**Background**

We build small automation cells and sell them from a catalogue to assembly shops and test labs. Their staff load trays, testers and bench machines by hand. We want our own small six-axis industrial arm for this work, to run from our existing control cabinet.

**Goals**

- Carry 3 kg, centred at the tool face, with 565 mm of reach from the shoulder axis to the wrist centre.
- Reach 250°/s on the first three axes, 320°/s on the next two and 420°/s on the last.
- Turn the waist at least ±150°, tilt the wrist at least ±100°, and turn the tool a full turn each way.
- Put the last 250 mm of the arm through a 180 mm round machine opening and roll it there with the wrist straight.
- Leave no loose lines or drives outside the arm that could snag on trays and fixtures.
- Bring ten signals (24 V, 0.5 A) and four 4 mm air lines (5 bar) from the base to the elbow or beyond.
- Hold its position when power fails.

**Constraints**

- Volume is 300 arms a year.
- Factory cost is at most €9,000 for each arm, without the cabinet.
- Mass is at most 25 kg, so that two people can set it on a bench.
- The foot bolts down with four M10 screws on a 150 mm square. Foot and connectors together take at most 200 × 330 mm of bench, mating plugs not counted.
- The tool face follows ISO 9409-1-31.5-4-M5.
- The cabinet supplies 200 V motor power and 24 V. It holds the amplifiers and the stop circuit.
- The arm works in dry indoor air at IP30, two shifts a day, and its internal lines must last as well as its joints.

**Design reasoning**

**1. What 3 kg at full stretch asks of each joint**

The tool face lies 270 + 295 + 80 = 645 mm from the shoulder. The load alone gives 3 × 9.81 × 0.645 = 19 N m there. With the arm's own weight I estimate 54 N m. The waist carries no weight in torque, but it must start and stop the stretched arm.

Motor torque below is the motor's power at 3,000 rpm times the gearing, before losses.

| Axis | Steady need, N m | Motor | Motor gives, N m | Reducer rated / peak, N m |
|---|---|---|---|---|
| Waist | none | 400 W, 101:1 | 129 | 67 / 157 |
| Shoulder | 54 | 400 W, 100:1 | 127 | 67 / 157 |
| Elbow | 22 | 200 W, 100:1 | 64 | 40 / 82 |
| Roll | 2.6 | 100 W, 50:1 and belt 25:40 | 25 | 16 / 34 |
| Tilt | 2.6 | 100 W, 80:1 | 25 | 5.4 / 16 |
| Tool | none if centred | 50 W, 50:1 | 8 | 3.7 / 12 |

The reducers set the limits, not the motors. For the first three axes I count only on the ratings of the standard series, though the units bought are of the stronger one. I choose strain wave units because each brings a crossed roller bearing that carries its link. Every motor has a spring-applied brake and a multi-turn encoder.

**2. An upper arm with two cheeks**

A one-sided arm would be lighter. But the elbow's belt and the main harness, about 15 mm thick, would then share one tray. I use two cheeks joined by a bridge: the belt runs in one and the harness in the other. The second cheek also steadies both joints, on a 6820 bearing at the shoulder and a 6811 at the elbow.

Plain bending is not the problem. Take the belt-side cheek alone, where an opening into the bridge cuts its 5 mm web. Two rims remain, each about 4 × 32 mm and 83 mm apart. At the full 157 N m they see 157,000 / (4 × 32 × 83) = 15 MPa, and the cast magnesium yields at about 110. Sideways bending, twist and fatigue at the opening's corners must still be worked out.

**3. Motors moved inward by belts**

- **Elbow.** A motor straight behind the reducer would end at least 34 + 38 + 97 = 169 mm from the arm's middle, while the covers end at 104. I put it in the bridge, 147 mm nearer the shoulder, with a 1:1 belt. That also takes 1.1 × 9.81 × 0.147 = 1.6 N m off the shoulder.
- **Roll.** A motor on the forearm's axis would block the way for the wrist's wires. It sits 45.2 mm below the axis and drives a hollow reducer.
- **Tilt.** A motor behind the tilt reducer would reach 28 + 25 + 101 = 154 mm from the axis, and the opening allows 90. It lies across the forearm instead, 112.5 mm back, with a 1:1 belt.
- **Waist, shoulder and tool** are driven directly. The waist motor stands in the turning part, so a single harness crosses the waist and feeds everything above the base.

**4. Lines that bend inside the joints**

The main harness rolls round the waist in a loop inside the base barrel. It then passes the hollow shoulder pivot, makes a full turn in the support cheek and enters the hollow elbow pivot. It is tied on both sides of each joint, so the movement stays in free lengths of 337 to 400 mm.

Signals and air end on the elbow's crown. Air could go on to the wrist through the roll reducer's 15 mm sleeve. But four 4 mm hoses beside the 7.5 mm wrist harness would fill (4 × 4² + 7.5²) / 15² = 53% of it, just where the lines must twist with the roll. I keep that room free.

**5. Stops and zero marks**

Axes 1 to 5 end on cushioned stops 0.5 to 1.2° past their range. The shoulder uses polyurethane buffers; the others use steel pins against rubber. Each axis has a pair of 2 mm notches, set with one gauge blade.

**6. Processes that 300 a year can pay for**

- **Links, arm covers, base and connector box: magnesium AZ91, sand cast and machined,** with a conversion coat under the paint. In aluminium A356 they would weigh 3.8 kg more and put the arm 2.5 kg over its limit. Only the tilt housing is A356: magnesium would save just 0.15 kg there, and would move the wrist's centre of mass further in front of the tilt axis. The shortest loaded threads, M5 with 6.5 mm of hold under the turret, strip at about π × 5 × 6.5 × 0.8 × 140 = 11,000 N, and their screws are tightened to about 7,000. But the 8.5 mm heads then press on the turret with 7,000 / 33 = 212 MPa, nearly twice its yield, so wider counterbores with hard washers, or a lower preload, must be worked out, here and for the other M5 heads on magnesium. Milling the upper arm from solid would start from 134 × 389 × 136 mm, or 19.1 kg of aluminium, most of it turned to chips, which the €9,000 limit speaks against. Die-casting tools would not pay back. Sand casting asks for walls of about 5 mm, 1.1° of draft and cores that can be held. The cheeks' rims have 4 mm and the arm covers only 3.5; the foundry must agree to both, or they must be thickened.
- **Fork and elbow covers: PC-ABS, moulded.** They have even walls of 2.2 to 2.5 mm and pull straight from the tool.
- **Adapters, bearing carrier and wrist rings: 6061, turned.** Pilots that must run true are cut in one chucking where the shape allows.
- **Tool flange: C45, nickel plated.** Its threads must stand tool changes in a 6 mm plate.
- **Input shafts: C45, turned,** with milled keyseats. **Waist stop pin: 42CrMo4.**
- **Motor plates and bottom plate: laser-cut S235. Box panels: 5052.**
- **Cable drum and cable guide: sintered PA12.** Their shapes would need costly tools.
- **Bought:** motors, reducers, bearings, seals, belts, pulleys, buffers, sockets and fittings. Six axes use four motor sizes.

**7. Order of assembly**

1. Fit the glide film and damper in the base. Build the waist drive in the swing housing, tie on the harness, lower the group in and screw it from below.
2. Add turret, shoulder drive and upper arm, leading the harness up through the turret.
3. Fit the elbow drive and elbow housing. Push the support cheek over both bearings, then tighten its six screws, so that the bearings centre it.
4. Join forearm and roll reducer, screw them on from behind, then add the roll motor.
5. Hold the tilt housing in the fork and insert the reducer from one side and the bearing carrier from the other. Thread the wrist harness, then fit the tilt motor.
6. Add the tool drive, connector box and board.
7. Tension the belts, set the zeros and close the covers.

For service, the elbow and tilt belts lie under side covers. The roll belt is checked through a plugged port. All three are tensioned by sliding the motor plates in their slots.

**8. Check against the brief**

- **3 kg load: to be tested.** The steady torques fit. The waist bearing allows 258 N m of tilt and I estimate 223, a thin margin, to be worked out again with final weights and accelerations. At the tilt axis the load's centre may sit about 95 mm in front of the tool face before the rated 5.4 N m is used up.
- **565 mm reach: met,** 270 + 295.
- **Speeds: to be tested.** Roll and tilt need 4,270 rpm at the motor. Lifting at full speed takes 54 × 4.36 = 235 W of the shoulder's 400 W, before the reducer's losses.
- **Travel: met.** Waist ±165° (150 asked), tilt ±120° (100), tool ±400° (360). The controller ends the shoulder's lean at −103° while the elbow is over the connector box.
- **180 mm opening: met for the bare arm.** The forearm sweeps about 158 mm over its covers, for 284 mm back from the tool face.
- **Nothing to snag: met for the bare arm,** whose own lines and drives are inside. **Missed with a wired or air-driven tool:** its lines must run outside from the elbow to the tool face. A sleeve clamped along forearm and wrist must hold them close; its slack for roll, tilt and the tool's full turn each way has to be tried in the 180 mm opening.
- **Signals and air: met,** at the elbow, with ten 24 V cores for 0.5 A and four 4 mm hoses for 5 bar.
- **Holding without power: to be tested.** The shoulder brake must hold 54 / 100 = 0.54 N m.
- **€9,000: not costed.** Sand castings, repeated motors and stock belts serve it. Magnesium castings cost more than aluminium ones, so they must be quoted first.
- **25 kg: not shown yet.** I estimate 23.7 kg with wiring, only 5% under, and without the larger stops and relaid elbow run. These must be added in and the first arm weighed. Motors and reducers alone make 11.4 kg. In aluminium the castings would weigh about 12 kg and the arm 27.5, and most of their walls are already near the foundry's 5 mm. Magnesium, at 1.8 g/cm³ against 2.7, takes off about 11.5 × (1 − 1.8 / 2.7) = 3.8 kg, with the tilt housing left in aluminium. It is also only 45 / 72 = 0.6 times as stiff, so the arm's sag and swing at full stretch are still to be tested.
- **Bench space: met,** 180 × 294 mm over the sockets, of 200 × 330.
- **Foot and tool face: met,** 11 mm holes on the 150 mm square and the ISO pattern.
- **Cabinet supply: met for voltage only.** The motors take 200 V; brakes and electronics take 24 V. The buyer must still say whether the cabinet's amplifiers suit these six motors and encoders, and whether it can feed the brakes' 1.9 A.
- **IP30: to be tested.** The gaps at the joints are 1 to 1.5 mm.
- **Two shifts a day: not shown** for reducers, bearings and belts. Their life has to be calculated from the average load and speed of a working cycle.
- **Life of the lines: missed at the elbow by estimate, elsewhere to be tested.** This is the weakest point. The elbow run bends to about 15 mm inside radius by estimate, and a driven 4 mm hose wants 20. A few millimetres of length change the bends a good deal. The run must be relaid so that no hose bends inside 20 mm, which may take a deeper arm cover, and then be cycled.

Two more points remain open. The stops are meant for an overrun at teaching speed, and a full-speed hit would bottom them. They must be enlarged to stop axes 1 to 5 at full speed, with 3 kg on the tool and the arm in the worst pose for each; the energy at both speeds has to be worked out, and some spare travel may go. Reducer sizes must be confirmed on the supplier's drawings before the castings are ordered.

**9. Weak stops, a tight elbow and overloaded screw seats**

The model that follows doesn't have the larger stops, the relaid elbow run or the sleeve for the tool's lines yet. The stops hold up the arm's release, since an arm that breaks through one could hit someone. So do the elbow run and the seats of the M5 screws on magnesium. The sleeve holds up only arms with a wired or air-driven tool.

design.py (build123d, millimetres) builds the pieces and their assembly, and ends with product, the parts list, where each made piece names the folder of its shop programs. Its other words: bodies: what moves as one, the first standing still; joins: how the copies of a body hold; joints: a tree, each at 0 in the pose drawn; couples: gears, screws, belts and cables; order: each copy with the way it comes from, and how far; show: about six seconds of the product at work; stands: false if it is held, hung or bolted down; mounted: what a wall, door or bench holds; yearly: how many are made in a year; spec: the ratings, loads, sizes and flows of such a product; drives: what moves each axis; tools: tool points with their payload; harnesses: wires and cables with their ends, holds and runs, cut to length. Part 1 of 4:

FILE: design.py
"""Six-axis industrial arm, 3 kg payload, 565 mm reach: cast magnesium links, AC servos, strain wave reducers."""
from bisect import bisect
from contextlib import contextmanager
from dataclasses import dataclass
from itertools import accumulate
from math import asin, copysign, cos, degrees, hypot, pi, radians, sin, sqrt, tan
from types import SimpleNamespace as Sizes

from build123d import *


# ---------------------------------------------------------------- axes
SHOULDER_Z, UPPER_ARM, FOREARM, FLANGE = 290, 270, 295, 80
POSE = {"waist": -10, "shoulder": -16, "elbow": -9.5, "roll": 0, "tilt": 0, "flange": 0}
RANGE = {"waist": (-165, 165), "shoulder": (-110, 110), "elbow": (-140, 40),
         "roll": (-160, 160), "tilt": (-120, 120), "flange": (-400, 400)}  # from upper arm upright, forearm level
# Axes 1 to 5 have cushioned stops about 1 degree past these ends. The controller also keeps the links off each other:
# it ends the shoulder's lean at -103 degrees while the elbow is over the connector box
OVERRUN = 1  # degrees from the end of a range to its pad

# ---------------------------------------------------------------- shop sizes
DRAFT = 1.1  # on the cast walls
WALL, LEAD = 5, 0.5
EDGE_BREAK, MOUTH_BREAK = 0.35, 0.25  # on the cut edges and the small holes that a hand meets; machined, but not drawn
SLOPE = tan(radians(DRAFT))
SLIP, TIGHT, GRIP, NOSE_GRIP, RUN = 0.04, 0.09, 0.01, 0.008, 0.1  # on diameter: pilots, press fits, bearing seats, those of miniature bearings, gaps inside bought units
UNDER = 0.02  # a hole that holds a dowel takes the undersize reamer, and a keyseat (P9) is as much narrower than its key
PITCH = {3: 0.5, 4: 0.7, 5: 0.8, 6: 1, 8: 1.25, 10: 1, 12: 1}  # M10 and M12 are the fine threads of fittings
CLEAR = {3: 3.4, 4: 4.5, 5: 5.5, 6: 6.6, 8: 9, 10: 11}
HEAD = {3: 5.5, 4: 7, 5: 8.5, 6: 10, 8: 13}
KEY = {3: 2.5, 4: 3, 5: 4, 6: 5, 8: 6}
WASHER = {4: (4.3, 8, 0.5), 6: (6.4, 11, 1.6), 8: (8.4, 15, 1.6)}  # ISO 7092, 300 HV
WAYS = {"+X": ((1, 0, 0), (0, 1, 0)), "-X": ((-1, 0, 0), (0, 1, 0)), "+Y": ((0, 1, 0), (1, 0, 0)),
        "-Y": ((0, -1, 0), (1, 0, 0)), "+Z": ((0, 0, 1), (1, 0, 0)), "-Z": ((0, 0, -1), (1, 0, 0))}


def spot(point, way):
    """A place whose z axis points the given way."""
    return Plane(point, x_dir=WAYS[way][1], z_dir=WAYS[way][0]).location


def polar(d, angles):
    return [(d / 2 * cos(radians(a)), d / 2 * sin(radians(a))) for a in angles]


def ring(d, count, start=0):
    return polar(d, [start + 360 * k / count for k in range(count)])


def grid(a, b):
    return [(u, v) for u in (-a, a) for v in (-b, b)]


def on(place, pattern, z=0):
    """A flat pattern as points at height z of a place."""
    return [tuple((place * Pos(u, v, z)).position) for u, v in pattern]


@dataclass
class Holes:
    """Holes entered from `way` at the points `at`; sink is a counterbore (diameter, height) above them, cone a countersink's diameter."""
    way: str
    at: list
    d: float
    depth: float
    kind: str = "drill"
    through: bool = True
    sink: tuple = None
    cone: float = None

    @property
    def drill(self):
        return {"drill": self.d, "ream": round(self.d) - 0.2, "tap": self.d - PITCH.get(self.d, 0)}[self.kind]

    @property
    def drilled(self):
        """Depth of the drill's full diameter."""
        return self.depth + (1 if self.through else {"drill": 0, "ream": 1, "tap": 3 * PITCH.get(self.d, 0)}[self.kind])

    def outline(self):
        wide, high = self.sink or (self.d, 0.5)
        mouth = [(0, high), (wide, high)] + ([(wide, 0), (self.d, 0)] if self.sink else [])
        if self.cone:
            mouth = [(0, high), (self.cone, high), (self.cone, 0), (self.d, (self.d - self.cone) / 2)]
        if self.through:
            return mouth + [(self.d, -self.drilled), (0, -self.drilled)]
        step = [(self.d, -self.depth), (self.drill, -self.depth)] if self.kind != "drill" else []
        return mouth + step + [(self.drill, -self.drilled), (0, -self.drilled - self.drill / 2 * tan(radians(20)))]


@dataclass
class Seat:
    """A stepped bore entered from `way`; steps are (diameter, depth), and `fit` is the one that is bored H7."""
    way: str
    at: list
    steps: list
    fit: float = None

    def outline(self):
        corners, top = [(0, 0)], 0
        for d, depth in self.steps:
            corners += [(d + 2 * LEAD, -top), (d, -top - LEAD)] if d == self.fit else [(d, -top)]
            corners.append((d, -depth))
            top = depth
        return corners + [(0, -top)]


@dataclass
class Notch:
    """A zero notch, milled from `way` into the edge at `at` and open toward `out`. At an axis's zero one gauge blade enters the notches of both links."""
    way: str
    at: tuple
    out: str
    depth: float = 2.5
    wide = 2
    long = 2


def tapped(way, at, m, depth, through=False, sink=None):
    return Holes(way, at, m, depth, "tap", through, sink)


def reamed(way, at, d, depth, through=False):
    return Holes(way, at, d, depth, "ream", through)


def passing(way, at, m, depth, sink=None):
    return Holes(way, at, CLEAR[m], depth, sink=sink)


# ---------------------------------------------------------------- bought drives
# Reducers: z = 0 at the output face, the motor side toward -z. Motors: z = 0 at the flange, the shaft toward +z.
# wave: the two ends of the wave generator's hub; cam: those of its oval; butt: where the motor's shaft ends in a blind hub;
# nose: the bearing in the output that carries the far end of an input shaft
HAT25 = Sizes(flange=110, body=85, seat=10, back=34, pilot=88, bolts=ring(102, 12, 15), m=4, out_bolts=ring(77, 16, 11.25), out_m=4, out_deep=9,
              cup=61, brim=3.5, wave=(1, 33), cam=(1, 10), hub=26, shaft=14, butt=18, seals=(66, 92))  # its bearing allows 258 N m of tilt
CUP25 = Sizes(flange=107, body=86, seat=36, back=46, pilot=67, bolts=ring(96, 10, 18), m=5, out=63, out_bolts=ring(42, 8, 22.5), out_m=8, out_deep=13,
              centre=20, plate=16, track=8, cup=61, rim=46, wave=(26, 45), cam=(36, 45), hub=26, shaft=14, butt=30, nose=None)
CUP20 = Sizes(flange=93, body=72, seat=28, back=38, pilot=56, bolts=ring(82, 8, 22.5), m=5, out=50, out_bolts=ring(32, 8, 22.5), out_m=6, out_deep=10,
              centre=14, plate=13, track=8, cup=49, rim=38, wave=(21, 36), cam=(28, 36), hub=22, shaft=12, butt=None, nose="605")
FLAT14 = Sizes(body=55, front=4, back=25, bolts=ring(49, 6, 30), m=3, out=38, out_bolts=polar(30, (75, 105, 165, 195, 255, 285)), out_m=3, out_deep=6.5,
               centre=12, plate=7.5, track=6.5, cup=35, rim=22, wave=(9, 21), cam=(15, 21), hub=16, shaft=8, butt=None, nose=None, seal=37, dowels=polar(49, (120, 240)))
TILT14 = Sizes(**{**vars(FLAT14), "centre": None, "nose": "604", "dowels": []})
HOLLOW17 = Sizes(flange=80, thick=18, body=64, back=33, bolts=polar(54, (54, 72, 90, 108, 126, 234, 252, 270, 288, 306)), m=3,
                 out_bolts=ring(74, 12, 15), cup=43, shaft=25, bore=19, tail=52)
PILOT_HIGH, CORD, CORD_ROOM = 2.5, 1.5, (2, 1.2)  # reducer spigot; O-ring cord and its groove, wide and deep
FACE_CORD, FACE_GROOVE = 1, (1.4, 0.8)  # the O-rings that lie in a reducer's own faces
# Parallel keys to DIN 6885 A carry the torque, by shaft diameter (3 wide on 8, as the small motors come);
# a set screw on a flat opposite, or an end screw, keeps each hub in its place
KEYS = {14: Sizes(wide=5, sunk=3, long=12), 12: Sizes(wide=4, sunk=2.5, long=10), 11: Sizes(wide=4, sunk=2.5, long=10), 8: Sizes(wide=3, sunk=1.8, long=6)}
KEY_END, KEY_PLAY = 1.5, 0.2  # from a shaft's end to its key; over the key's back
GRUB, GRUB_L, FLAT_DEEP = 3, 4, 0.5
END_SCREW, END_THREAD, END_WALL = 5, 10, 4


def servo(watts, frame, length, shaft, sockets, grams, behind=0):
    large = frame == 60
    mouths = {"forward": [(frame / 2 + 4.7, v, 24 - length) for v in (-5.5, 6)],
              "end": [(0, v, -length) for v in (-6, 6)], "side": [(frame / 2 + 3, v, -behind) for v in (-5.5, 6)]}[sockets]
    return Sizes(watts=watts, frame=frame, length=length, shaft=shaft, sockets=sockets, grams=grams, mouths=mouths,
                 out={"forward": (0, 0, 1), "end": (0, 0, -1), "side": (1, 0, 0)}[sockets], pilot=50 if large else 30,
                 bolts=ring(70, 4, 45) if large else ring(46, 2, 45), across=80 if large else 54, ear=6, reach=30 if large else 25)


SERVO400, SERVO200 = servo(400, 60, 114, 14, "forward", 1500), servo(200, 60, 97, 11, "end", 1100)
SERVO100, SERVO50 = servo(100, 40, 101, 8, "side", 630, 90), servo(50, 40, 87, 8, "side", 520, 40)
BEARINGS = {"6820": (100, 125, 13), "6811": (55, 72, 9), "6808": (40, 52, 7), "6001": (12, 28, 8), "6800": (10, 19, 5), "605": (5, 14, 5), "604": (4, 12, 4)}
SEALS = {14: (24, 6), 12: (22, 5), 10: (17, 3), 8: (16, 5)}  # radial shaft seals by shaft diameter: outside, width

# HTD 3M belt stages
BELT_PITCH, BELT_BACK, PITCH_LINE, RIM, BOSS = 3, 1.2, 0.38, 1, 0.5
GROOVE = Sizes(deep=1.28, root=0.91, flank=7, tip=0.3)  # 3M pulley groove to JB/T 7512.2: depth, root radius, each flank's angle, tip radius
PULLEY30 = Sizes(teeth=30, bore=11, wide=12, boss=16)
PULLEY20 = Sizes(teeth=20, bore=8, wide=9, boss=13)
PULLEY40 = Sizes(teeth=40, bore=25, wide=9, boss=30)  # the thin hollow shaft takes two set screws and no key
PULLEY25 = Sizes(teeth=25, bore=8, wide=9, boss=13)
ELBOW_CENTRES, ROLL_CENTRES, TILT_CENTRES = 147, 45.2, 112.5  # belts 384-3M, 189-3M and 285-3M

# ---------------------------------------------------------------- where the drives sit, each in its link
ADAPTER_T, ADAPTER_SPIGOT, MOTOR_WAY = 14, 3, 84
ADAPTER_SEAT, WAIST_SEAT = (r.back + ADAPTER_T - ADAPTER_SPIGOT for r in (CUP25, HAT25))
PEDESTAL_Z, HUB_Y, ELBOW_HUB_Y, ROLL_FACE, TILT_HUB_Y, TOOL_T = 65, -78, -34, 106, -28, 6
DRIVE1 = spot((0, 0, PEDESTAL_Z), "-Z") * Rot(0, 0, 180)
DRIVE2 = spot((0, HUB_Y, 0), "-Y") * Rot(0, 0, -90)
DRIVE3 = spot((0, ELBOW_HUB_Y, 0), "+Y")
DRIVE4 = spot((ROLL_FACE, 0, 0), "+X")
DRIVE5 = spot((0, TILT_HUB_Y, 0), "+Y")
DRIVE6 = spot((FLANGE - TOOL_T, 0, 0), "+X")
AT_SHOULDER, AT_ELBOW, AT_WRIST, HERE = Pos(0, 0, SHOULDER_Z), Pos(0, 0, UPPER_ARM), Pos(FOREARM, 0, 0), Location()

# ---------------------------------------------------------------- base and connector box
FOOT, FOOT_T, FOOT_R, FOOT_BOLTS, FOOT_PAD = 180, 14, 12, grid(75, 75), (19.5, 18)
BARREL_D, BARREL_TOP = 167, 178
TAIL_X, TAIL_HALF, TAIL_TOP, BOX_X = -115, 64, 162, -180
FLOOR_Z, UNDER_Z, PEDESTAL_T, FRAME_T, BOX_FRAME_T = 19, 12, 9, 12, 7
PORT = (-42, 42), (25, 151)  # the opening between base and box
BOX_BOLTS = [(y, z) for y in (-50, 50) for z in (42, 134)]
BOTTOM_D, BOTTOM_T, BOTTOM_BOLTS = 114, 3, ring(100, 4, 0)
PEDESTAL_D, PEDESTAL_BORE, PEDESTAL_RIM = 99, 88, 3
LOOP_R, LOOP_TOP_R, LOOP_ANGLE = 65, 62, 235  # the harness rolls round the waist in a loop
BASE_TIES, SWING_TIES = (polar(2 * r, [LOOP_ANGLE]) for r in (LOOP_R, LOOP_TOP_R))
GLIDE = Sizes(foot=FLOOR_Z + 4, wide=150, thick=0.5, span=250)  # film that keeps the loop off the barrel's cast skin
BUFFER_D, BUFFER_H, BUFFER_FLOOR, STOP_PIN_D, STOP_R = 22, 12, 2, 10, 84
STOP_COLLAR, STOP_SPIGOT = (12, 1.5), 8  # shut in between swing housing and turret
BUFFER_PAD, PIN_TRACK = 167.5, 157  # the barrel is skimmed to this diameter where the stop pin passes
# The waist's stop pin meets a rubber damper, which lies round a lug that is left standing behind the barrel
WAIST_LUG = Sizes(back=-93, half=6, root=4.5)
DOWEL_WAY = Sizes(wide=8, floor=174.5)  # across the lug, for the end of the turret's dowel, which hangs beside the stop pin
DAMPER = Sizes(span=(-103, -79), half=15, thick=8, screw=(-98, 0))
BASE = {
    "foot holes": passing("-Z", on(HERE, FOOT_BOLTS), 10, FOOT_PAD[1]),
    "foot dowels": reamed("-Z", on(HERE, [(82, 45), (82, -45)]), 6, FOOT_T, True),
    "bottom recess": Seat("-Z", [(0, 0, 0)], [(BOTTOM_D + 1, BOTTOM_T + 0.5), (PEDESTAL_BORE, PEDESTAL_Z - PEDESTAL_T)]),
    "reducer pilot": Seat("+Z", [(0, 0, PEDESTAL_Z + PEDESTAL_RIM)], [(HAT25.body, PEDESTAL_RIM)], HAT25.body),
    "bottom threads": tapped("-Z", on(HERE, BOTTOM_BOLTS, BOTTOM_T + 0.5), 4, 9),
    "reducer holes": passing("-Z", on(Rot(0, 0, POSE["waist"]) * DRIVE1, HAT25.out_bolts, PEDESTAL_T), HAT25.out_m, PEDESTAL_T),
    "tie threads": tapped("-Z", on(HERE, BASE_TIES, UNDER_Z), 4, FLOOR_Z - UNDER_Z, True),
    "damper thread": tapped("+Z", on(HERE, [DAMPER.screw], BUFFER_PAD), 4, 11, True),
    "box threads": tapped("-X", [(TAIL_X, y, z) for y, z in BOX_BOLTS], 5, FRAME_T, True),
}
PANEL_T = 4
SIDE_PANEL, SIDE_WINDOW, SIDE_BOLTS = (52, 98), (44, 80), grid(20, 44.5)
REAR_PANEL, REAR_BOLTS = (2 * TAIL_HALF, TAIL_TOP - FOOT_T), grid(57, 66)
AT_SIDE = spot((-148, -TAIL_HALF, 87), "-Y")
AT_REAR = spot((BOX_X, 0, (TAIL_TOP + FOOT_T) / 2), "-X") * Rot(0, 0, 180)
AIR_PORTS = [(u, v) for v in (-8, -29) for u in (-11, 11)]
USER_SOCKET = Sizes(at=(0, 20), d=19, flange=28, bolts=grid(10.5, 10.5), high=18, pins=10)
POWER_SOCKET = Sizes(at=(-8, 30), d=32, flange=42, bolts=grid(16, 16), high=20, pins=26)
SIGNAL_SOCKET = Sizes(at=(-8, -22), d=26, flange=36, bolts=grid(13.5, 13.5), high=20, pins=17)
BUTTON_AT, EARTH_AT = (-34, -52), (-40, 54)
SERRATED_T, LUG_T = 1.2, 0.8  # under each earth screw's head
BOARD, BOARD_T, BOARD_BOLTS, BOARD_LIFT = (42, 82), 1.6, grid(16, 35), 8
AT_BOARD = spot((AT_SIDE.position.X, TAIL_HALF - WALL - BOARD_LIFT, AT_SIDE.position.Z), "-Y")
CELL_D, CELL_L, CELL_CLIP = 14.5, 50, (14, -44)
BOX = {
    "base holes": passing("-X", [(TAIL_X - BOX_FRAME_T, y, z) for y, z in BOX_BOLTS], 5, BOX_FRAME_T, (12, 2)),
    "earth threads": tapped("-X", [(TAIL_X - BOX_FRAME_T, -50, z) for z in (118, 98)], 4, BOX_FRAME_T, True, (12, 2)),
    "rear threads": tapped("-X", on(AT_REAR, REAR_BOLTS), 4, 9),
    "side threads": tapped("-Y", on(AT_SIDE, SIDE_BOLTS), 3, WALL, True),
    "board threads": tapped("+Y", on(AT_BOARD, BOARD_BOLTS, -BOARD_LIFT - WALL), 3, WALL, True),
}

# ---------------------------------------------------------------- swing housing and turret
SWING_D, SWING_Z, SWING_PILOT, SWING_TUBE, SWING_FOOT = 184, (179, 186), 152, 95, 15
SWING_SEAT = PEDESTAL_Z + WAIST_SEAT
CABLE_NOTCH = (-72, -30), (-24, 14), 160  # spans in x and y, and its floor
SKIRT_D, SKIRT_TOP = 186, 202
SKIRT_BOLTS = polar(170, [90 * k + a for k in range(4) for a in (-15, 15)])
# The pilot centres the turret and the dowel only clocks it, so it stands in a radial slot
DOWEL_SLOT = Sizes(angle=-8, wide=4.02, long=5, deep=7, lead=0.3)
SKIRT_DOWEL = polar(2 * STOP_R, [DOWEL_SLOT.angle])
SWING = {
    "reducer threads": tapped("-Z", on(DRIVE1, HAT25.bolts, -WAIST_SEAT), HAT25.m, 11.2),
    "turret threads": tapped("+Z", on(HERE, SKIRT_BOLTS, SWING_Z[1]), 5, 7, True),
    "stop pin": reamed("+Z", [(STOP_R, 0, SWING_Z[1])], STOP_PIN_D, 7, True),
    "dowel": reamed("+Z", on(HERE, SKIRT_DOWEL, SWING_Z[1]), 4 - UNDER, 7, True),
    "tie thread": tapped("+Z", on(HERE, SWING_TIES, SWING_Z[1] + 2), 4, 9, True),
}
SHOULDER_R, BARREL_HALF = 67, 48.5
UPRIGHT = Plane((0, 0, 0), (0, 0, 1), (-1, 0, 0))
# height, half width, half depth, fullness
NECK = [(200, 87, 87, 2), (205, 74, 79, 2.1), (211, 58, 71, 2.6), (220, 44, 64, 3.8), (234, 39, 60, 5.5), (248, 39, 59, 6), (268, 39, 59, 6), (285, 39, 59, 6)]
NECK_ROOM = [(187, 73, 73, 2), (196, 69, 73, 2.1), (204, 55, 68, 2.6), (215, 39, 60, 3.8), (232, 34, 54, 5.5), (250, 34, 53, 6), (275, 34, 53, 6)]
TURRET_WEB = HUB_Y + ADAPTER_SEAT, HUB_Y + ADAPTER_SEAT + 12
TRUNNION_END, ELBOW_TRUNNION = 63, 59
# The arm harness passes the trunnion at rest, behind the motor, in the lining of the cable drum. It is tied to the drum, and winds on and off it as the arm leans
BUNDLE, CABLE_WAY, GUIDE_GAP, TIE_SLOT = 15, Sizes(d=30, off=32.5), 0.2, (2, 5)
AT_DRUM = spot((0, TRUNNION_END, SHOULDER_Z), "+Y")
DRUM = Sizes(d=61, bore=58, high=33, skirt=99, foot=2.5, deck=19, wall=1.6, lining=1, deep=24, window=(124, 200), tie=114, lug=(4, 10, 10),
             bolts=polar(92, (55, 225, 315)), boss=8)
COLLARS = {"6820": (107, 1.5), "6811": (60, 1.5)}  # shoulders for the inner rings
SHOULDER_BUFFERS = [(34, 76), (-34, 76)]  # on the support cheek; each is backed by a bevel of the bridge
# Each buffer meets a flat pad, square to its way and across all of its polyurethane: the pads' span in y, the radii at which a face begins and ends, and its degrees past the range
STOP_PAD = Sizes(span=(22, 48.4), radii=(62, 96), overrun=0.5)
TURRET = {
    "pilot": Seat("-Z", [(0, 0, SWING_Z[1])], [(SWING_PILOT, 2.5)], SWING_PILOT),
    "stop pin": Holes("-Z", [(STOP_R, 0, SWING_Z[1] + STOP_COLLAR[1] + RUN)], STOP_PIN_D, STOP_SPIGOT + 0.5, "ream", False, (STOP_COLLAR[0] + 0.5, 2)),
    "skirt holes": passing("+Z", on(HERE, SKIRT_BOLTS, SWING_Z[1] + 9.5), 5, 9.5, (10, 14)),
    "calibration threads": tapped("-Y", [(x, -91.5, 193) for x in (-12, 12)], 4, 7, sink=(5, 3)),
    "reducer seat": Seat("-Y", [(0, -BARREL_HALF, SHOULDER_Z)], [(109, BARREL_HALF + TURRET_WEB[0]), (MOTOR_WAY, BARREL_HALF + TURRET_WEB[1] + 1)], MOTOR_WAY),
    "reducer threads": tapped("-Y", on(AT_SHOULDER * DRIVE2, CUP25.bolts, -ADAPTER_SEAT), 5, 12, True),
    "trunnion bore": Seat("+Y", [(0, TRUNNION_END, SHOULDER_Z)], [(MOTOR_WAY, 22)]),
    "cable way": Seat("+Y", [(-CABLE_WAY.off, TRUNNION_END, SHOULDER_Z)], [(CABLE_WAY.d, 22)]),
    "drum threads": tapped("+Y", on(AT_DRUM, DRUM.bolts), 3, 8),
}

# ---------------------------------------------------------------- upper arm, support cheek, covers
ELBOW_R, FLANK_R, CHEEK_IN, CHEEK_OUT, CHEEK_WALL = 52, 560, 50, 82, 4
BRIDGE_FOOT, BRIDGE_Z, BRIDGE_BEVEL = 24, (79, 162), 42
BRIDGE_END, HUB_T, ELBOW_SEAT_T = 38, 8, 12
ELBOW_MOTOR_Z, ELBOW_MOTOR_Y = UPPER_ARM - ELBOW_CENTRES, -67.5
BRIDGE_BOLTS = [(x, z) for x in (-34, 34) for z in (104, 126, 148)]  # tightened once the two bearings have centred the support cheek
BRIDGE_WINDOW = (-24, 24), (98, 146)
ELBOW_PLATE, ELBOW_PLATE_T, ELBOW_PLATE_BOLTS, TENSION = (64, 112), 4, grid(25, 47), 4
COVER_BOLTS, COVER_SEAT = [(s * x, z) for x, z in ((50, 45), (40, 235)) for s in (-1, 1)], 4
COVER_CROWN = [(-3.5, -0.1), (0, 0), (5, 0.4), (10, 2), (14, 5.5), (17, 11), (19.3, 19), (21, 28), (22, 38)]  # height, inset
COVER_ROOM = [(-4, 3.4), (1, 3.6), (5, 4.1), (8.5, 5.4), (11.3, 7.9), (13.7, 12.4), (15.9, 19.8), (17.5, 28.5), (18.5, 38)]
AT_ELBOW_MOTOR = spot((0, ELBOW_MOTOR_Y, ELBOW_MOTOR_Z), "-Y")
WAVE_T, FLOAT = 1.5, 0.03  # fitted height of the wave washers, and the play of the outer rings that they push
ELBOW_STOP_R = 43
# In the support cheek the harness makes one full turn, tied halfway: the bend above the tie rolls with the shoulder, the one below it with the elbow
CHEEK_TIE, CHEEK_TIE_Y = (-31, 137), 65
ELBOW_PIN, = [(x, UPPER_ARM + z) for x, z in polar(2 * ELBOW_STOP_R, [-sum(RANGE["elbow"]) / 2])]


def beside(y, pattern):
    return [(x, y, z) for x, z in pattern]


ARM = {
    "hub recess": Seat("+Y", [(0, -CHEEK_IN, 0)], [(90, -CHEEK_IN - HUB_Y)]),
    "hub holes": passing("-Y", on(DRIVE2, CUP25.out_bolts, HUB_T), 8, HUB_T),
    "reducer seat": Seat("-Y", [(0, -CHEEK_OUT, UPPER_ARM)], [(94, CHEEK_OUT - CHEEK_IN - ELBOW_SEAT_T), (CUP20.body, CHEEK_OUT - CHEEK_IN + 1)], CUP20.body),
    "reducer threads": tapped("-Y", on(AT_ELBOW * DRIVE3, CUP20.bolts, -CUP20.seat), 5, ELBOW_SEAT_T, True),
    "plate threads": tapped("-Y", on(AT_ELBOW_MOTOR, ELBOW_PLATE_BOLTS), 4, 10),
    "cover threads": tapped("-Y", beside(-CHEEK_OUT, COVER_BOLTS), 4, 10),
    "bridge threads": tapped("+Y", beside(CHEEK_IN, BRIDGE_BOLTS), 5, CHEEK_IN - BRIDGE_END, True),
}
CHEEK = {
    "shoulder seat": Seat("-Y", [(0, CHEEK_IN, 0)], [(125 + FLOAT, 13 + WAVE_T), (118, 19)], 125 + FLOAT),
    "elbow seat": Seat("-Y", [(0, CHEEK_IN, UPPER_ARM)], [(72 + FLOAT, 9 + WAVE_T), (66, 14)], 72 + FLOAT),
    "bridge holes": passing("+Y", beside(CHEEK_IN + WALL, BRIDGE_BOLTS), 5, WALL, (10, 3)),
    "buffer threads": tapped("-Y", beside(CHEEK_IN, SHOULDER_BUFFERS), 6, 11, True),
    "stop pin": reamed("-Y", beside(CHEEK_IN, [ELBOW_PIN]), 8 - UNDER, 16),
    "cover threads": tapped("+Y", beside(CHEEK_OUT, COVER_BOLTS), 4, 10),
    "tie thread": tapped("+Y", beside(CHEEK_TIE_Y, [CHEEK_TIE]), 4, 8),
}
ARM_COVER = {"screw holes": passing("+Y", beside(COVER_SEAT, COVER_BOLTS), 4, COVER_SEAT, (8, 16))}
INPUT_T, INPUT_HUB, INPUT_LONG, INPUT_BEARING = 7, 36, 13, 1  # the elbow's input housing, and how far its bearing stands into the reducer

# ---------------------------------------------------------------- elbow housing
NOSE_R, SEAM, ELBOW_BACK, KEEL_Z, KEEL_HALF, KEEL_R = 49, 90, -45, -75, 31, 9
CHIN = (54, KEEL_Z), (86, -50)
BACK_DEEP, BACK_R, BACK_SEAT, PLASTIC_WALL = 26, 7, 3, 2.5  # rear cover
BACK_BOLTS = [(0, 42), (31.5, -46), (-31.5, -46)]
ROLL_WEB = 66, ROLL_FACE - HOLLOW17.back
ROLL_POSTS, POST_L, SMALL_PLATE_T = [(26, -24), (12, 33.3), (-19, 30)], 24, 4
ROLL_PLATE_X = ROLL_WEB[0] - POST_L - SMALL_PLATE_T
AT_ROLL_MOTOR = spot((ROLL_PLATE_X, 0, -ROLL_CENTRES), "+X") * Rot(0, 0, 90)
BRACKET_T, BRACKET_WIDE, BRACKET_REACH, BRACKET_LONG, BRACKET_TAIL, BRACKET_BOLTS = 1.5, 10, 17.5, 47, 6.2, [(2.7, -1.7), (-2.7, 1.7)]
ELBOW_BRACKET = Pos(23, BRACKET_REACH + 6.5) * Rot(0, 0, -90) * Rot(180, 0, 0)  # on the roll motor plate
# The cable guide lines the trunnion; the harness is tied on its saddle, square to the axis, so that the elbow bends it and doesn't twist it
AT_GUIDE = spot((0, ELBOW_TRUNNION, 0), "+Y")
GUIDE = Sizes(seat=46, bore=43, deep=22, collar=(59, 2), r=27, angle=-35, saddle=(8, 12, 16), screw=16.2, head=-33.7)
BELT_PORT = Sizes(at=(52, 35, -40), d=20, cap=24, deep=3)  # the roll belt is guided, watched and its tension tried through this
# The tool's outlets point up from the crown of the housing, which never faces the bridge
OUTLET_Z, OUTLET_FLAT, OUTLET_CEILING = 47.5, ((-35, 12), (-24, 37), 9), 40
AT_OUTLETS, TOOL_AIR, TOOL_SOCKET = Pos(0, 0, OUTLET_Z), [(x, y) for y in (-13, 5) for x in (-24, -6)], (0, 25)
# Stop grooves, with a rubber pad bonded into each end: radius, width, depth, middle in degrees, the pin's diameter, and the pad's length and thickness
ELBOW_GROOVE = Sizes(axis="elbow", place=spot((0, BARREL_HALF, 0), "+Y"), r=ELBOW_STOP_R, wide=10, deep=7, middle=0, pin=8, pad=(28, 6))
ROLL_GROOVE = Sizes(axis="roll", place=spot((SEAM, 0, 0), "+X"), r=44.5, wide=5, deep=4.5, middle=90, pin=4, pad=(9, 4))
ELBOW = {
    "reducer recess": Seat("-Y", [(0, -BARREL_HALF, 0)], [(76, BARREL_HALF + ELBOW_HUB_Y)]),
    "trunnion bore": Seat("+Y", [(0, ELBOW_TRUNNION, 0)], [(GUIDE.seat, ELBOW_TRUNNION - ELBOW_HUB_Y - 7)]),
    "guide thread": tapped("-X", [(GUIDE.head, ELBOW_TRUNNION - GUIDE.screw, 0)], 3, 11, True, (6, 12)),
    "hub holes": passing("-Y", on(DRIVE3, CUP20.out_bolts), 6, 7),
    "roll seat": Seat("+X", [(SEAM, 0, 0)], [(81, 7), (HOLLOW17.body, SEAM - ROLL_WEB[1]), (46, SEAM - ROLL_WEB[0] + 3)], HOLLOW17.body),
    "roll holes": passing("+X", on(DRIVE4, HOLLOW17.bolts, -HOLLOW17.back), 3, 7),
    "post threads": tapped("+X", on(DRIVE4, ROLL_POSTS, SEAM - 7 - ROLL_FACE), 3, SEAM - 7 - ROLL_WEB[0], True),
    "cover threads": tapped("-X", [(ELBOW_BACK, y, z) for y, z in BACK_BOLTS], 3, 8),
    "chin thread": tapped("+X", [(72.5, 21, -58)], 3, 4, sink=(5, 8)),
    "belt port": Seat("+Y", [(BELT_PORT.at[0], BARREL_HALF - 4, BELT_PORT.at[2])],
                      [(BELT_PORT.cap + 1, BARREL_HALF - 4 - BELT_PORT.at[1]), (BELT_PORT.d, BARREL_HALF - 2 - BELT_PORT.at[1] + BELT_PORT.deep)]),
    "air threads": tapped("+Z", on(AT_OUTLETS, TOOL_AIR), 10, OUTLET_Z - OUTLET_CEILING, True),
    "socket thread": tapped("+Z", on(AT_OUTLETS, [TOOL_SOCKET]), 12, 17, True),
}
WEB_FACE_D = 79  # the back of the roll web is faced

# ---------------------------------------------------------------- forearm and wrist
TUBE = [(SEAM - 3, 49, 49, 2), (120, 49, 48, 2), (165, 46, 45, 2.3), (208, 41.5, 40, 3.2)]  # station, half height, half width, fullness
TUBE_ROOM = [(118, 43, 37, 2), (145, 42.5, 37, 2.2), (170, 40, 36, 2.5), (205, 36, 34, 3.2)]
POD_X, POD_R, PRONG_R, PRONG_IN, PRONG_OUT, CROTCH, CROTCH_R = 180, 42, 37, 32, 55, 211, 11
POD_CROWN = [(0, 0), (4, 0.2), (8, 0.7), (12, 2.2), (14.7, 5), (16, 9), (16.7, 14), (17, 20)]
POD_ROOM = [(-1, 2.15), (4, 2.4), (8, 2.95), (11, 4.2), (12.7, 6.2), (13.8, 9.5), (14.5, 14.2), (14.8, 20)]
POD_BOLTS, POD_SEAT = [(144, 0), (266, 32.3), (266, -32.3)], 4
TILT_MOTOR_X, TILT_MOTOR_Y = FOREARM - TILT_CENTRES, -44
AT_TILT_MOTOR = spot((TILT_MOTOR_X, TILT_MOTOR_Y, 0), "-Y")
TILT_PLATE, TILT_PLATE_BOLTS, TILT_POCKET = (44, 64), grid(11, 27.5), (53, 68, 14)
CARRIER_D, CARRIER_T, CARRIER_BOLTS = 68, 3, ring(61.5, 4, 45)
TILT_FLANGE_T, TILT_SPIGOT, TILT_BEARING = 6.5, PRONG_OUT + TILT_HUB_Y - FLAT14.back, 3  # the last: how far its bearing stands into the reducer
TILT_STOP_R = 31
FORK_TIE, FORK_TIE_Y = (217, 21), 43
SHIM = 28, 40, 1  # shuts the sleeve's flange in behind the roll reducer
SLEEVE = Sizes(collar=28, flange=(34, 3), d=17.5, bore=15, seat=TUBE_ROOM[0][0] - ROLL_FACE)  # keeps the harness off the roll reducer's running shaft
FORK = {
    "roll seat": Seat("-X", [(SEAM + 1, 0, 0)], [(HOLLOW17.flange, ROLL_FACE - SEAM - 1), (SHIM[1] + 0.4, ROLL_FACE - SEAM - 1 + SLEEVE.flange[1] + RUN),
                                                 (SLEEVE.collar, TUBE_ROOM[0][0] - SEAM)], HOLLOW17.flange),
    "roll threads": tapped("-X", on(DRIVE4, HOLLOW17.out_bolts), 3, 8),
    "stop pin": reamed("-X", [(SEAM + 1, 0, ROLL_GROOVE.r)], ROLL_GROOVE.pin - UNDER, 11),
    "reducer bore": Seat("-Y", [(FOREARM, -PRONG_OUT, 0)], [(FLAT14.body, PRONG_OUT - PRONG_IN + 3)], FLAT14.body),
    "carrier bore": Seat("+Y", [(FOREARM, PRONG_OUT, 0)], [(FLAT14.body, PRONG_OUT - PRONG_IN + 3)], FLAT14.body),
    "flange threads": tapped("-Y", on(AT_WRIST * DRIVE5, CARRIER_BOLTS, -PRONG_OUT - TILT_HUB_Y), 3, 9),
    "carrier threads": tapped("+Y", on(AT_WRIST * DRIVE5, CARRIER_BOLTS, PRONG_OUT - TILT_HUB_Y), 3, 8),
    "tilt stop pin": reamed("+Y", [(FOREARM - TILT_STOP_R, PRONG_OUT, 0)], ROLL_GROOVE.pin - UNDER, PRONG_OUT - PRONG_IN + 2, True),  # shut in by the bearing carrier
    "plate threads": tapped("-Y", on(AT_TILT_MOTOR, TILT_PLATE_BOLTS), 3, 8),
    "near cover threads": tapped("-Y", beside(-PRONG_OUT, POD_BOLTS), 3, 7),
    "far cover threads": tapped("+Y", beside(PRONG_OUT, POD_BOLTS), 3, 7),
    "tie thread": tapped("+Y", beside(FORK_TIE_Y, [FORK_TIE]), 4, 7),
}
WRIST_BACK, WRIST_FACE, WRIST_HALF, WRIST_HIGH, WRIST_R = -62, 47, 31, 36, 11
RING_D, RING_T, RING_SPIGOT, RING_BOLTS = 76, 8, (58, 7), polar(68, (50, 130, 230, 310))
NOSE_D, NOSE_SUNK, NOSE_L = 58, 3, 17.8
# The bright face ring carries axis 6's fixed zero notch, 1 from the flange's rim. Two dowels clock it to the wrist ring, and one clocks that to the tilt housing
FACE_BORE, FACE_T = 42, 5.5
WRIST_DOWEL, RING_DOWEL, DOWEL_SUNK = 3, polar(65.5, [90]), 6
TILT_GROOVE = Sizes(**{**vars(ROLL_GROOVE), "axis": "tilt", "place": spot((0, WRIST_HALF, 0), "+Y"), "r": TILT_STOP_R, "middle": 180})
WRIST_ROOM, TILT_HUB = (-22, 24.5), DRIVE5 * Rot(0, 0, 180)
HEAD_TRACK = Sizes(inside=42.5, outside=55.5, deep=1.5)  # the heads of the tilt reducer's screws run in this groove
# A strip inside the tilt housing carries a post through the hollow pivot; a clip on it relieves the plugs of the flange motor
STRIP, STRIP_T, STRIP_BOLTS, CLIP_POST, CLIP_POST_L = (44, 9), 3, [(-48, 0), (-40, 0)], (-12, 0), 35
WRIST = {
    "hub recess": Seat("-Y", [(0, -WRIST_HALF, 0)], [(FLAT14.out, WRIST_HALF + TILT_HUB_Y)], FLAT14.out),
    "hub holes": passing("-Y", on(TILT_HUB, FLAT14.out_bolts), 3, 4.5),
    "bearing seat": Seat("+Y", [(0, WRIST_HALF, 0)], [(52, 5.4), (47, 7.5), (38, WRIST_HALF + 23.5)], 52),  # the outer ring floats
    "strip holes": Holes("+Y", beside(WRIST_HALF, STRIP_BOLTS), CLEAR[3], WRIST_HALF - WRIST_ROOM[1], cone=6.8),  # ISO 10642 M3
    "ring pilot": Seat("+X", [(WRIST_FACE, 0, 0)], [(RING_SPIGOT[0], RING_SPIGOT[1] + 1), (SERVO50.across + 2.5, 19)], RING_SPIGOT[0]),
    "ring threads": tapped("+X", on(DRIVE6, RING_BOLTS, WRIST_FACE + TOOL_T - FLANGE), 3, 9),
    "ring dowel": reamed("+X", on(DRIVE6, RING_DOWEL, WRIST_FACE + TOOL_T - FLANGE), WRIST_DOWEL - UNDER, DOWEL_SUNK),
    "tooling hole": reamed("-Y", [(41, -WRIST_HALF, 20)], 3, 2.5),
}
# ISO 9409-1-31.5-4-M5
TOOL_D, TOOL_RECESS, TOOL_BOLTS, TOOL_PIN = 40, (20, 4.5), ring(31.5, 4, 45), polar(31.5, [0])
NICKEL = 0.005  # on the tool flange
# diameters as machined: plated, the rim is h8, and recess and pin hole are H7
TOOL_BARE = Sizes(rim=TOOL_D - 0.02 - 2 * NICKEL, recess=TOOL_RECESS[0] + 0.01 + 2 * NICKEL, pin=5 + 2 * NICKEL)

# ---------------------------------------------------------------- zero notches: on the link that stands, and on the link that turns
ZERO = {
    "waist": (Notch("+Z", (WAIST_LUG.back, 0, BARREL_TOP), "-X"), Notch("-Z", (-SWING_D / 2, 0, SWING_Z[0]), "-X")),
    "shoulder": (Notch("-Y", (-SHOULDER_R, -BARREL_HALF, SHOULDER_Z), "-X"), Notch("+Y", (0.5 - SHOULDER_R, -CHEEK_IN, 0), "-X")),
    "elbow": (Notch("+Y", (0, -CHEEK_IN, UPPER_ARM + ELBOW_R - 0.5), "+Z"), Notch("-Y", (0, -BARREL_HALF, ELBOW_R - 1), "+Z")),
    "roll": (Notch("+X", (SEAM, 0, -NOSE_R), "-Z"), Notch("-X", (SEAM + 1, 0, -NOSE_R), "-Z")),
    "tilt": (Notch("+Z", (FOREARM, -PRONG_IN, PRONG_R + 0.5), "+Y"), Notch("-Y", (0, -WRIST_HALF, WRIST_HIGH), "+Z")),
    "flange": (Notch("+Z", (-FACE_BORE / 2, 0, FACE_T), "+X"), Notch("+Z", (-TOOL_D / 2, 0, TOOL_T), "-X", TOOL_T + 0.3)),
}

# ---------------------------------------------------------------- holes of the turned pieces, each about its own z
ADAPTER = {
    "reducer holes": passing("-Z", on(HERE, CUP25.bolts, ADAPTER_SPIGOT), 5, ADAPTER_T - ADAPTER_SPIGOT),
    "motor threads": tapped("-Z", on(HERE, SERVO400.bolts), 4, 7.2),
}
WAIST_ADAPTER = {**ADAPTER, "reducer holes": passing("-Z", on(HERE, HAT25.bolts, ADAPTER_SPIGOT), HAT25.m, ADAPTER_T - ADAPTER_SPIGOT)}
INPUT_HOUSING = {"reducer holes": passing("+Z", on(HERE, CUP20.bolts), 5, INPUT_T)}
TILT_FLANGE = {
    "fork holes": passing("-Z", on(HERE, CARRIER_BOLTS, -TILT_FLANGE_T), 3, TILT_FLANGE_T - TILT_SPIGOT),
    "reducer threads": tapped("-Z", on(HERE, FLAT14.bolts, -TILT_FLANGE_T), 3, TILT_FLANGE_T, True),
}
CARRIER = {"fork holes": passing("+Z", on(HERE, CARRIER_BOLTS, CARRIER_T), 3, CARRIER_T)}
RING_FLOOR = FLANGE - TOOL_T - FLAT14.back - WRIST_FACE
RING = {
    "housing holes": passing("+Z", on(HERE, RING_BOLTS, RING_T), 3, RING_T),
    "reducer threads": tapped("-Z", on(HERE, FLAT14.bolts, -RING_SPIGOT[1]), 3, RING_SPIGOT[1] + RING_FLOOR, True),
    "motor threads": tapped("-Z", on(HERE, SERVO50.bolts, -RING_SPIGOT[1]), 4, RING_SPIGOT[1] + RING_FLOOR, True),
    "housing dowel": reamed("-Z", on(HERE, RING_DOWEL), WRIST_DOWEL, 4.5),
    "face dowels": reamed("+Z", on(HERE, FLAT14.dowels, RING_FLOOR), WRIST_DOWEL - UNDER, DOWEL_SUNK),
}
FACE = {
    "reducer holes": passing("+Z", on(HERE, FLAT14.bolts, FACE_T), FLAT14.m, FACE_T),
    "dowel holes": reamed("+Z", on(HERE, FLAT14.dowels, FACE_T), WRIST_DOWEL, FACE_T, True),
}
TOOL = {
    "tool threads": tapped("+Z", on(HERE, TOOL_BOLTS, TOOL_T), 5, TOOL_T, True),
    "pin hole": reamed("+Z", on(HERE, TOOL_PIN, TOOL_T), TOOL_BARE.pin, TOOL_T, True),
    "reducer holes": passing("+Z", on(HERE, FLAT14.out_bolts, 2.7), 3, 2.7, (6, 4)),
}
TIE_HIGH = 9


# ---------------------------------------------------------------- modelling features
def rod(way, d, a, b, at=(0, 0), taper=0, mode=Mode.ADD):
    """A round boss along X, Y or Z from a (where it is d across) to b; at: its other two coordinates."""
    k = "XYZ".index(way)
    start = Plane((*at[:k], a, *at[k:]), z_dir=WAYS[("+" if b > a else "-") + way][0])
    tip = d / 2 - abs(b - a) * tan(radians(taper))
    add(Solid.make_cone(d / 2, tip, abs(b - a), start) if taper else Solid.make_cylinder(d / 2, abs(b - a), start), mode=mode)


def slab(way, a, b, first, second, r=0, taper=0, mode=Mode.ADD):
    """A rectangle with corners r, extruded along X, Y or Z from a to b; first, second: its spans on the other two axes."""
    k, mid = "XYZ".index(way), (sum(first) / 2, sum(second) / 2)
    plane = Plane((*mid[:k], a, *mid[k:]), x_dir=(0, 1, 0) if k == 0 else (1, 0, 0), z_dir=WAYS[("+" if b > a else "-") + way][0])
    with BuildSketch(plane) as sketch:
        size = first[1] - first[0], second[1] - second[0]
        RectangleRounded(*size, r) if r else Rectangle(*size)
    extrude(sketch.sketch, abs(b - a), taper=taper, mode=mode)


def profile(steps):
    """Corners (r, z) of a turned outline; a step is (diameter, z) or (diameter, z, chamfer)."""
    corners, points = [Vector(s[0] / 2, s[1]) for s in steps], []
    for k, (step, here) in enumerate(zip(steps, corners)):
        beside = corners[k - 1], corners[(k + 1) % len(steps)]
        points += [here + (p - here).normalized() * step[2] for p in beside] if len(step) > 2 else [here]
    return [(p.X, p.Y) for p in points]


def spun(steps):
    """A turned outline revolved about Z."""
    return Solid.revolve(Face(Wire.make_polygon([(r, 0, z) for r, z in profile(steps)])), 360, Axis.Z)


def pins(way, at, outline):
    tool = spun(outline)
    return [spot(p, way) * tool for p in at]


def machine(features):
    """Cuts the seats and holes of a table."""
    for feature in features.values():
        add(pins(feature.way, feature.at, feature.outline()), mode=Mode.SUBTRACT)


def section(x, half, low, high, n_low, n_high):
    """A cast section across X, parted at z = 0; n is 2 for an ellipse and 6 for a near square."""
    edges = []
    for rise, power in ((high, n_high), (low, n_low)):
        lean = tan(radians(1.5 * DRAFT)) * abs(rise) * min(power - 2, 1)
        fine = []
        for k in range(401):
            t = k * pi / 400
            up = abs(sin(t)) ** (2 / power) if 0 < k < 400 else 0
            fine.append(Vector(x, (half - lean * up) * copysign(abs(cos(t)) ** (2 / power), cos(t)), rise * up))
        run = [0, *accumulate((b - a).length for a, b in zip(fine, fine[1:]))]
        marks = [(bisect(run, s := run[-1] * k / 14) - 1, s) for k in range(1, 14)]
        points = [fine[0], *(fine[i] + (fine[i + 1] - fine[i]) * ((s - run[i]) / (run[i + 1] - run[i])) for i, s in marks), fine[-1]]
        ends = [Vector(0, -lean, way * rise).normalized() * (run[-1] / 14) for way in (1, -1)]
        edges.append(Edge.make_spline(points, ends, parameters=list(range(15)), scale=False))
    return Wire(edges)


def sculpted(rows, at=Plane.XY, count=14):
    """A smooth loft along X through rows (x, half width, low, high, n low, n high), resampled at even steps."""
    steps = [hypot(b[0] - a[0], max(abs(v - u) for u, v in zip(a[1:4], b[1:4]))) for a, b in zip(rows, rows[1:])]
    rates = [[(v - u) / h for u, v in zip(a, b)] for a, b, h in zip(rows, rows[1:], steps)]
    slopes = [rates[0], *([2 * p * q / (p + q) if p * q > 0 else 0 for p, q in zip(a, b)] for a, b in zip(rates, rates[1:])), rates[-1]]
    wires = []
    for i in range(count):
        s, k = i * sum(steps) / (count - 1), 0
        while k < len(steps) - 1 and s > steps[k]:
            s, k = s - steps[k], k + 1
        t, h = s / steps[k], steps[k]
        wires.append(at * section(*((1 + 2 * t) * (1 - t) ** 2 * a + t * (1 - t) ** 2 * h * p + t * t * (3 - 2 * t) * b + t * t * (t - 1) * h * q
                                    for a, b, p, q in zip(rows[k], rows[k + 1], slopes[k], slopes[k + 1]))))
    return Solid.make_loft(wires)


def side_plane(y):
    """Sketch plane for a side view (x, z) at y."""
    return Plane.XZ.offset(-y)


def cheek_outline(y, inset=0):
    """The upper arm from the side: two lobes joined by hollow flanks."""
    low, high = SHOULDER_R + FLANK_R, ELBOW_R + FLANK_R
    up = (low ** 2 - high ** 2 + UPPER_ARM ** 2) / (2 * UPPER_ARM)
    centre, elbow = Vector(sqrt(low ** 2 - up ** 2), up), Vector(0, UPPER_ARM)
    a = centre.normalized() * (SHOULDER_R - inset)
    b = elbow + (centre - elbow).normalized() * (ELBOW_R - inset)
    waist = centre.X - FLANK_R - inset
    with BuildSketch(side_plane(y)) as sketch:
        with BuildLine():
            ThreePointArc((-a.X, a.Y), (0, inset - SHOULDER_R), a)
            ThreePointArc(a, (waist, up), b)
            ThreePointArc(b, (0, UPPER_ARM + ELBOW_R - inset), (-b.X, b.Y))
            ThreePointArc((-b.X, b.Y), (-waist, up), (-a.X, a.Y))
        make_face()
    return sketch.sketch.face()


def fork_outline(y, inset=0):
    """A fork prong from the side: two round ends joined by tangents."""
    lean = asin((POD_R - PRONG_R) / (FOREARM - POD_X))
    back, front = POD_R - inset, PRONG_R - inset
    a, b = (POD_X + back * sin(lean), back * cos(lean)), (FOREARM + front * sin(lean), front * cos(lean))
    with BuildSketch(side_plane(y)) as sketch:
        with BuildLine():
            ThreePointArc(a, (POD_X - back, 0), (a[0], -a[1]))
            Line((a[0], -a[1]), (b[0], -b[1]))
            ThreePointArc((b[0], -b[1]), (FOREARM + front, 0), b)
            Line(b, a)
        make_face()
    return sketch.sketch.face()


def bridge_outline(y, inset=0):
    """The bridge between the cheeks: flush with their flanks, bevelled below to clear the turret."""
    foot, low, top = BRIDGE_FOOT - inset / 3, BRIDGE_Z[0] + inset, BRIDGE_Z[1] - inset
    wing = low + (SHOULDER_R - foot) * tan(radians(BRIDGE_BEVEL))
    with BuildSketch(side_plane(y)) as band:
        Polygon((-foot, low), (foot, low), (SHOULDER_R, wing), (SHOULDER_R, top), (-SHOULDER_R, top), (-SHOULDER_R, wing), align=None)
    return (band.sketch & cheek_outline(y, inset)).faces()[0]


def drafted(outline, a, b, inset=0, mode=Mode.ADD):
    """A side outline drawn from y = a to y = b with the foundry's draft."""
    loft([outline(a, inset), outline(b, inset + abs(b - a) * SLOPE)], ruled=True, mode=mode)


def crowned(outline, y, rows):
    """A domed cover over a side outline; rows are (height, inset)."""
    curve = Edge.make_spline([Vector(*row) for row in rows])
    return Solid.make_loft([outline(y + p.X, p.Y).outer_wire() for p in (curve @ (k / 15) for k in range(16))])

def flare(r, z, size):
    """The section of a fillet round the foot of a barrel."""
    a, b, c = (r + size, 0, z), (r - 0.2, 0, z + size), (r - 0.2, 0, z)
    return Face(Wire([Edge.make_tangent_arc(a, (-1, 0, 0), b), Edge.make_line(b, c), Edge.make_line(c, a)]))


def blend(body, r):
    """Rounds the inside corner that the last feature made."""
    fillet(body.edges(Select.NEW), r)


def keep(way, a, b):
    """Faces the piece off at a and b along X, Y or Z."""
    slab(way, a, b, (-500, 500), (-500, 500), mode=Mode.INTERSECT)


def spigot(place, d, high, collar=None):
    """A turned pilot or bearing journal with its lead-in; collar: (diameter, height) of the shoulder under it."""
    foot = [(collar[0], 0), (collar[0], collar[1]), (d, collar[1])] if collar else [(d, 0)]
    add(place * spun([(0, 0), *foot, (d, high, LEAD), (0, high)]))


def pad_span(g):
    """Degrees from a stop groove's middle to the centres of a pad's two round ends."""
    low, high = RANGE[g.axis]
    near = (high - low) / 2 + OVERRUN + degrees((g.pin + g.wide) / 2 / g.r)
    return near, near + degrees((g.pad[0] - g.wide) / g.r)


def stop_groove(g):
    half = pad_span(g)[1]
    with BuildSketch(Plane(g.place)) as sketch:
        with BuildLine(mode=Mode.PRIVATE):
            arc = CenterArc((0, 0), g.r, g.middle - half, 2 * half)
        SlotArc(arc, g.wide)
    extrude(sketch.sketch, -g.deep, dir=Plane(g.place).z_dir, mode=Mode.SUBTRACT)


def zero_notches(*notches):
    for n in notches:
        with BuildSketch(Plane(n.at, WAYS[n.out][0], WAYS[n.way][0]).offset(-n.depth)) as sketch:
            SlotOverall(2 * n.long, n.wide)
        extrude(sketch.sketch, n.depth + 0.5, mode=Mode.SUBTRACT)


# ---------------------------------------------------------------- castings: the outside, the cored room, then the machining
# stock is the foundry's allowance on the faces that are machined.
def base_body(stock=0):
    half = FOOT / 2
    with BuildPart() as body:
        rod("Z", BARREL_D, FOOT_T, BARREL_TOP + stock, taper=DRAFT)
        slab("Z", FOOT_T, TAIL_TOP, (TAIL_X - 12, -20), (-TAIL_HALF - 1, TAIL_HALF + 1), taper=DRAFT)
        fillet([e for e in body.edges(Select.NEW) if e.bounding_box().size.Z > FOOT_T], 25)
        slab("Z", FOOT_T, -stock, (-half, half), (-half, half), FOOT_R, DRAFT)
        revolve(flare(BARREL_D / 2, FOOT_T, 4), Axis.Z)
        for at in FOOT_BOLTS:
            rod("Z", FOOT_PAD[0], FOOT_T, FOOT_PAD[1], at, 10)
        slab("Z", TAIL_TOP, BUFFER_PAD + stock, (DAMPER.span[0] - 1, -70), (-DAMPER.half - 2, DAMPER.half + 2), 4, 2 * DRAFT)
        slab("Z", TAIL_TOP, BARREL_TOP + stock, (WAIST_LUG.back - 3, -70), (-WAIST_LUG.half - 3, WAIST_LUG.half + 3), 2, 2 * DRAFT)
        keep("X", TAIL_X - stock, FOOT)
    return body.part


def base_room(stock=0):
    with BuildPart() as room:
        slab("Z", FLOOR_Z, TAIL_TOP - WALL, (TAIL_X + FRAME_T - 2.3, -20), (WALL - TAIL_HALF - 1, TAIL_HALF + 1 - WALL), 7, DRAFT)
        fillet(room.faces().filter_by(Axis.Z).edges(), 3)
        rod("Z", BARREL_D - 2 * WALL, FLOOR_Z + 3, BARREL_TOP + 5, taper=DRAFT)
        rod("Z", BARREL_D - 2 * WALL, FLOOR_Z + 3, FLOOR_Z, taper=45)
        slab("X", TAIL_X - 5, TAIL_X + FRAME_T + 5, *PORT, 8)
        add(spun([(0, FLOOR_Z), (PEDESTAL_D + 12, FLOOR_Z), (PEDESTAL_D + 3, FLOOR_Z + 5), (PEDESTAL_D, PEDESTAL_Z), (PEDESTAL_D - 0.2, PEDESTAL_Z + PEDESTAL_RIM + stock),
                  (HAT25.body - 4, PEDESTAL_Z + PEDESTAL_RIM + stock), (HAT25.body - 8, PEDESTAL_Z + stock), (0, PEDESTAL_Z + stock)]), mode=Mode.SUBTRACT)
    return room.part


def base_underside(stock=0):
    """The hollows under the pedestal and the floor."""
    with BuildPart() as room:
        rod("Z", PEDESTAL_BORE - 2 * stock, -5, PEDESTAL_Z - PEDESTAL_T - stock, taper=DRAFT)
        add(spun([(120, -5), (154, -5), (152, UNDER_Z, 2), (122, UNDER_Z, 1)]))
    return room.part


def barrel_rim():
    """The outline of the barrel's skimmed rim with the waist's stop lug."""
    with BuildSketch(Plane.XY.offset(BUFFER_PAD)) as sketch:
        Circle(PIN_TRACK / 2)
        Rectangle(-WAIST_LUG.back, 2 * WAIST_LUG.half, align=(Align.MAX, Align.CENTER))
        fillet(sketch.vertices().group_by(Axis.X)[1], WAIST_LUG.root)
    return sketch.sketch.face()


def make_base():
    with BuildPart() as base:
        add(base_body())
        add([base_room(), base_underside()], mode=Mode.SUBTRACT)
        slab("Z", 0, FOOT_T, (FOOT / 2 - 1, FOOT / 2), (-25, 25))  # the ingate, milled flush
        with BuildSketch(Plane.XY.offset(BUFFER_PAD)) as track:
            Circle(-TAIL_X)
        extrude(track.sketch - barrel_rim(), SWING_Z[0] - BUFFER_PAD, dir=(0, 0, 1), mode=Mode.SUBTRACT)
        slab("Z", DOWEL_WAY.floor, SWING_Z[0], (-STOP_R - DOWEL_WAY.wide / 2, DOWEL_WAY.wide / 2 - STOP_R), (-DAMPER.half, DAMPER.half), mode=Mode.SUBTRACT)
        machine(BASE)
        zero_notches(ZERO["waist"][0])
    return base.part


def box_body(stock=0):
    with BuildPart() as body:
        for side in (-1, 1):
            slab("Y", 0, side * (TAIL_HALF + stock * (side < 0)), (BOX_X - 8, TAIL_X + 8), (FOOT_T - 0.5, TAIL_TOP + 0.5), taper=DRAFT)
        keep("X", BOX_X - stock, TAIL_X + stock)
    return body.part


def box_room():
    inner = (WALL - TAIL_HALF, TAIL_HALF - WALL), (FOOT_T + WALL + 1, TAIL_TOP - WALL - 1)
    with BuildPart() as room:
        slab("X", BOX_X - 5, TAIL_X - BOX_FRAME_T - 1.5, *inner, 3)
        fillet(room.faces().sort_by(Axis.X)[-1].edges(), 2.2)
        slab("X", TAIL_X - 10, TAIL_X + 5, *PORT, 8)
        for _, y, z in BOX["rear threads"].at:
            slab("X", BOX_X - 5, BOX_X + 15, (y - 7, y + 7), (z - 7, z + 7), 5, mode=Mode.SUBTRACT)
        with BuildSketch(Plane(AT_SIDE)):
            RectangleRounded(*SIDE_WINDOW, 5)
        extrude(amount=WALL + 1, both=True)
    return room.part


def make_connector_box():
    with BuildPart() as box:
        add(box_body())
        add(box_room(), mode=Mode.SUBTRACT)
        machine(BOX)
    return box.part


SWING_OUTLINE = [(MOTOR_WAY, SWING_SEAT, LEAD), (HAT25.flange, SWING_SEAT, LEAD), (HAT25.flange, SWING_SEAT + SWING_FOOT), (SWING_TUBE, SWING_SEAT + SWING_FOOT),
                 (SWING_TUBE, SWING_Z[0]), (SWING_D, SWING_Z[0], 1), (SWING_D, SWING_Z[1]), (SWING_PILOT - SLIP, SWING_Z[1]),
                 (SWING_PILOT - SLIP, SWING_Z[1] + 2, LEAD), (MOTOR_WAY, SWING_Z[1] + 2, LEAD)]


def make_swing_housing():
    with BuildPart() as swing:
        add(spun(SWING_OUTLINE))
        slab("Z", CABLE_NOTCH[2], SKIRT_TOP, *CABLE_NOTCH[:2], 10, mode=Mode.SUBTRACT)
        machine(SWING)
        zero_notches(ZERO["waist"][1])
    return swing.part


def neck(rows):
    return sculpted([(z, y, -x, x, n, n) for z, y, x, n in rows], UPRIGHT)


def shoulder_pads():
    """A buttress from the barrel down to the skirt, with a stop face on each side."""
    buffer = (Rot(0, RANGE["shoulder"][1] + STOP_PAD.overrun, 0) * Pos(*beside(0, SHOULDER_BUFFERS)[0])).position
    outward = Vector(buffer.X, buffer.Z).normalized()
    top, toe = (Vector(0, SHOULDER_Z) + outward * r + Vector(outward.Y, -outward.X) * BUFFER_D / 2 for r in STOP_PAD.radii)
    half = [(top.X, top.Y), (toe.X, toe.Y), (toe.X + (toe.Y - SKIRT_TOP) / 2, SKIRT_TOP - 2)]
    (near, far), reach = STOP_PAD.span, SKIRT_D / 2
    with BuildPart() as pads:
        with BuildSketch(side_plane(near)):
            Polygon(*[(-x, z) for x, z in half], *half[::-1], align=None)
        extrude(amount=far - near + 1, dir=(0, 1, 0))
        with BuildSketch():
            Polygon((0, near), (reach, near + reach * SLOPE), (reach, far - reach * SLOPE), (0, far), (-reach, far - reach * SLOPE), (-reach, near + reach * SLOPE), align=None)
        extrude(amount=SHOULDER_Z, mode=Mode.INTERSECT)
    return pads.part


def turret_body(stock=0):
    axis = (0, SHOULDER_Z)
    with BuildPart() as body:
        add(spun([(0, SWING_Z[1] - stock), (SKIRT_D, SWING_Z[1] - stock), (SKIRT_D, SKIRT_TOP - 1), (0, SKIRT_TOP + 15)]))
        fillet(body.edges().filter_by(GeomType.CIRCLE).sort_by(Axis.Z)[-1], 4)
        add(neck(NECK))
        rod("Y", 2 * SHOULDER_R, -BARREL_HALF - stock, BARREL_HALF + stock, axis)
        blend(body, 3)
        add(shoulder_pads())
        spigot(spot((0, BARREL_HALF, SHOULDER_Z), "+Y"), BEARINGS["6820"][0] + GRIP + 2 * stock, TRUNNION_END - BARREL_HALF + stock, COLLARS["6820"])
    return body.part


def turret_room():
    with BuildPart() as room:
        add(neck(NECK_ROOM))
        rod("Y", 2 * (SHOULDER_R - WALL), TURRET_WEB[1], BARREL_HALF - 6, (0, SHOULDER_Z))
        rod("Y", 2 * (SHOULDER_R - WALL) - 3, -BARREL_HALF, TURRET_WEB[1], (0, SHOULDER_Z), mode=Mode.SUBTRACT)
    return room.part


def dowel_slot(depth=0, inset=0):
    """The outline of the turret's dowel slot, so far above the skirt's underside."""
    with BuildSketch(Plane.XY.offset(SWING_Z[1] + depth)) as sketch:
        with Locations(*SKIRT_DOWEL):
            SlotOverall(DOWEL_SLOT.long - 2 * inset, DOWEL_SLOT.wide - 2 * inset, rotation=DOWEL_SLOT.angle)
    return sketch.sketch.face()


def make_turret():
    with BuildPart() as turret:
        add(turret_body())
        add(turret_room(), mode=Mode.SUBTRACT)
        machine(TURRET)
        extrude(dowel_slot(), DOWEL_SLOT.deep, dir=(0, 0, 1), mode=Mode.SUBTRACT)
        chamfer(turret.edges(Select.LAST).group_by(Axis.Z)[0], DOWEL_SLOT.lead)
        zero_notches(ZERO["shoulder"][0])
    return turret.part
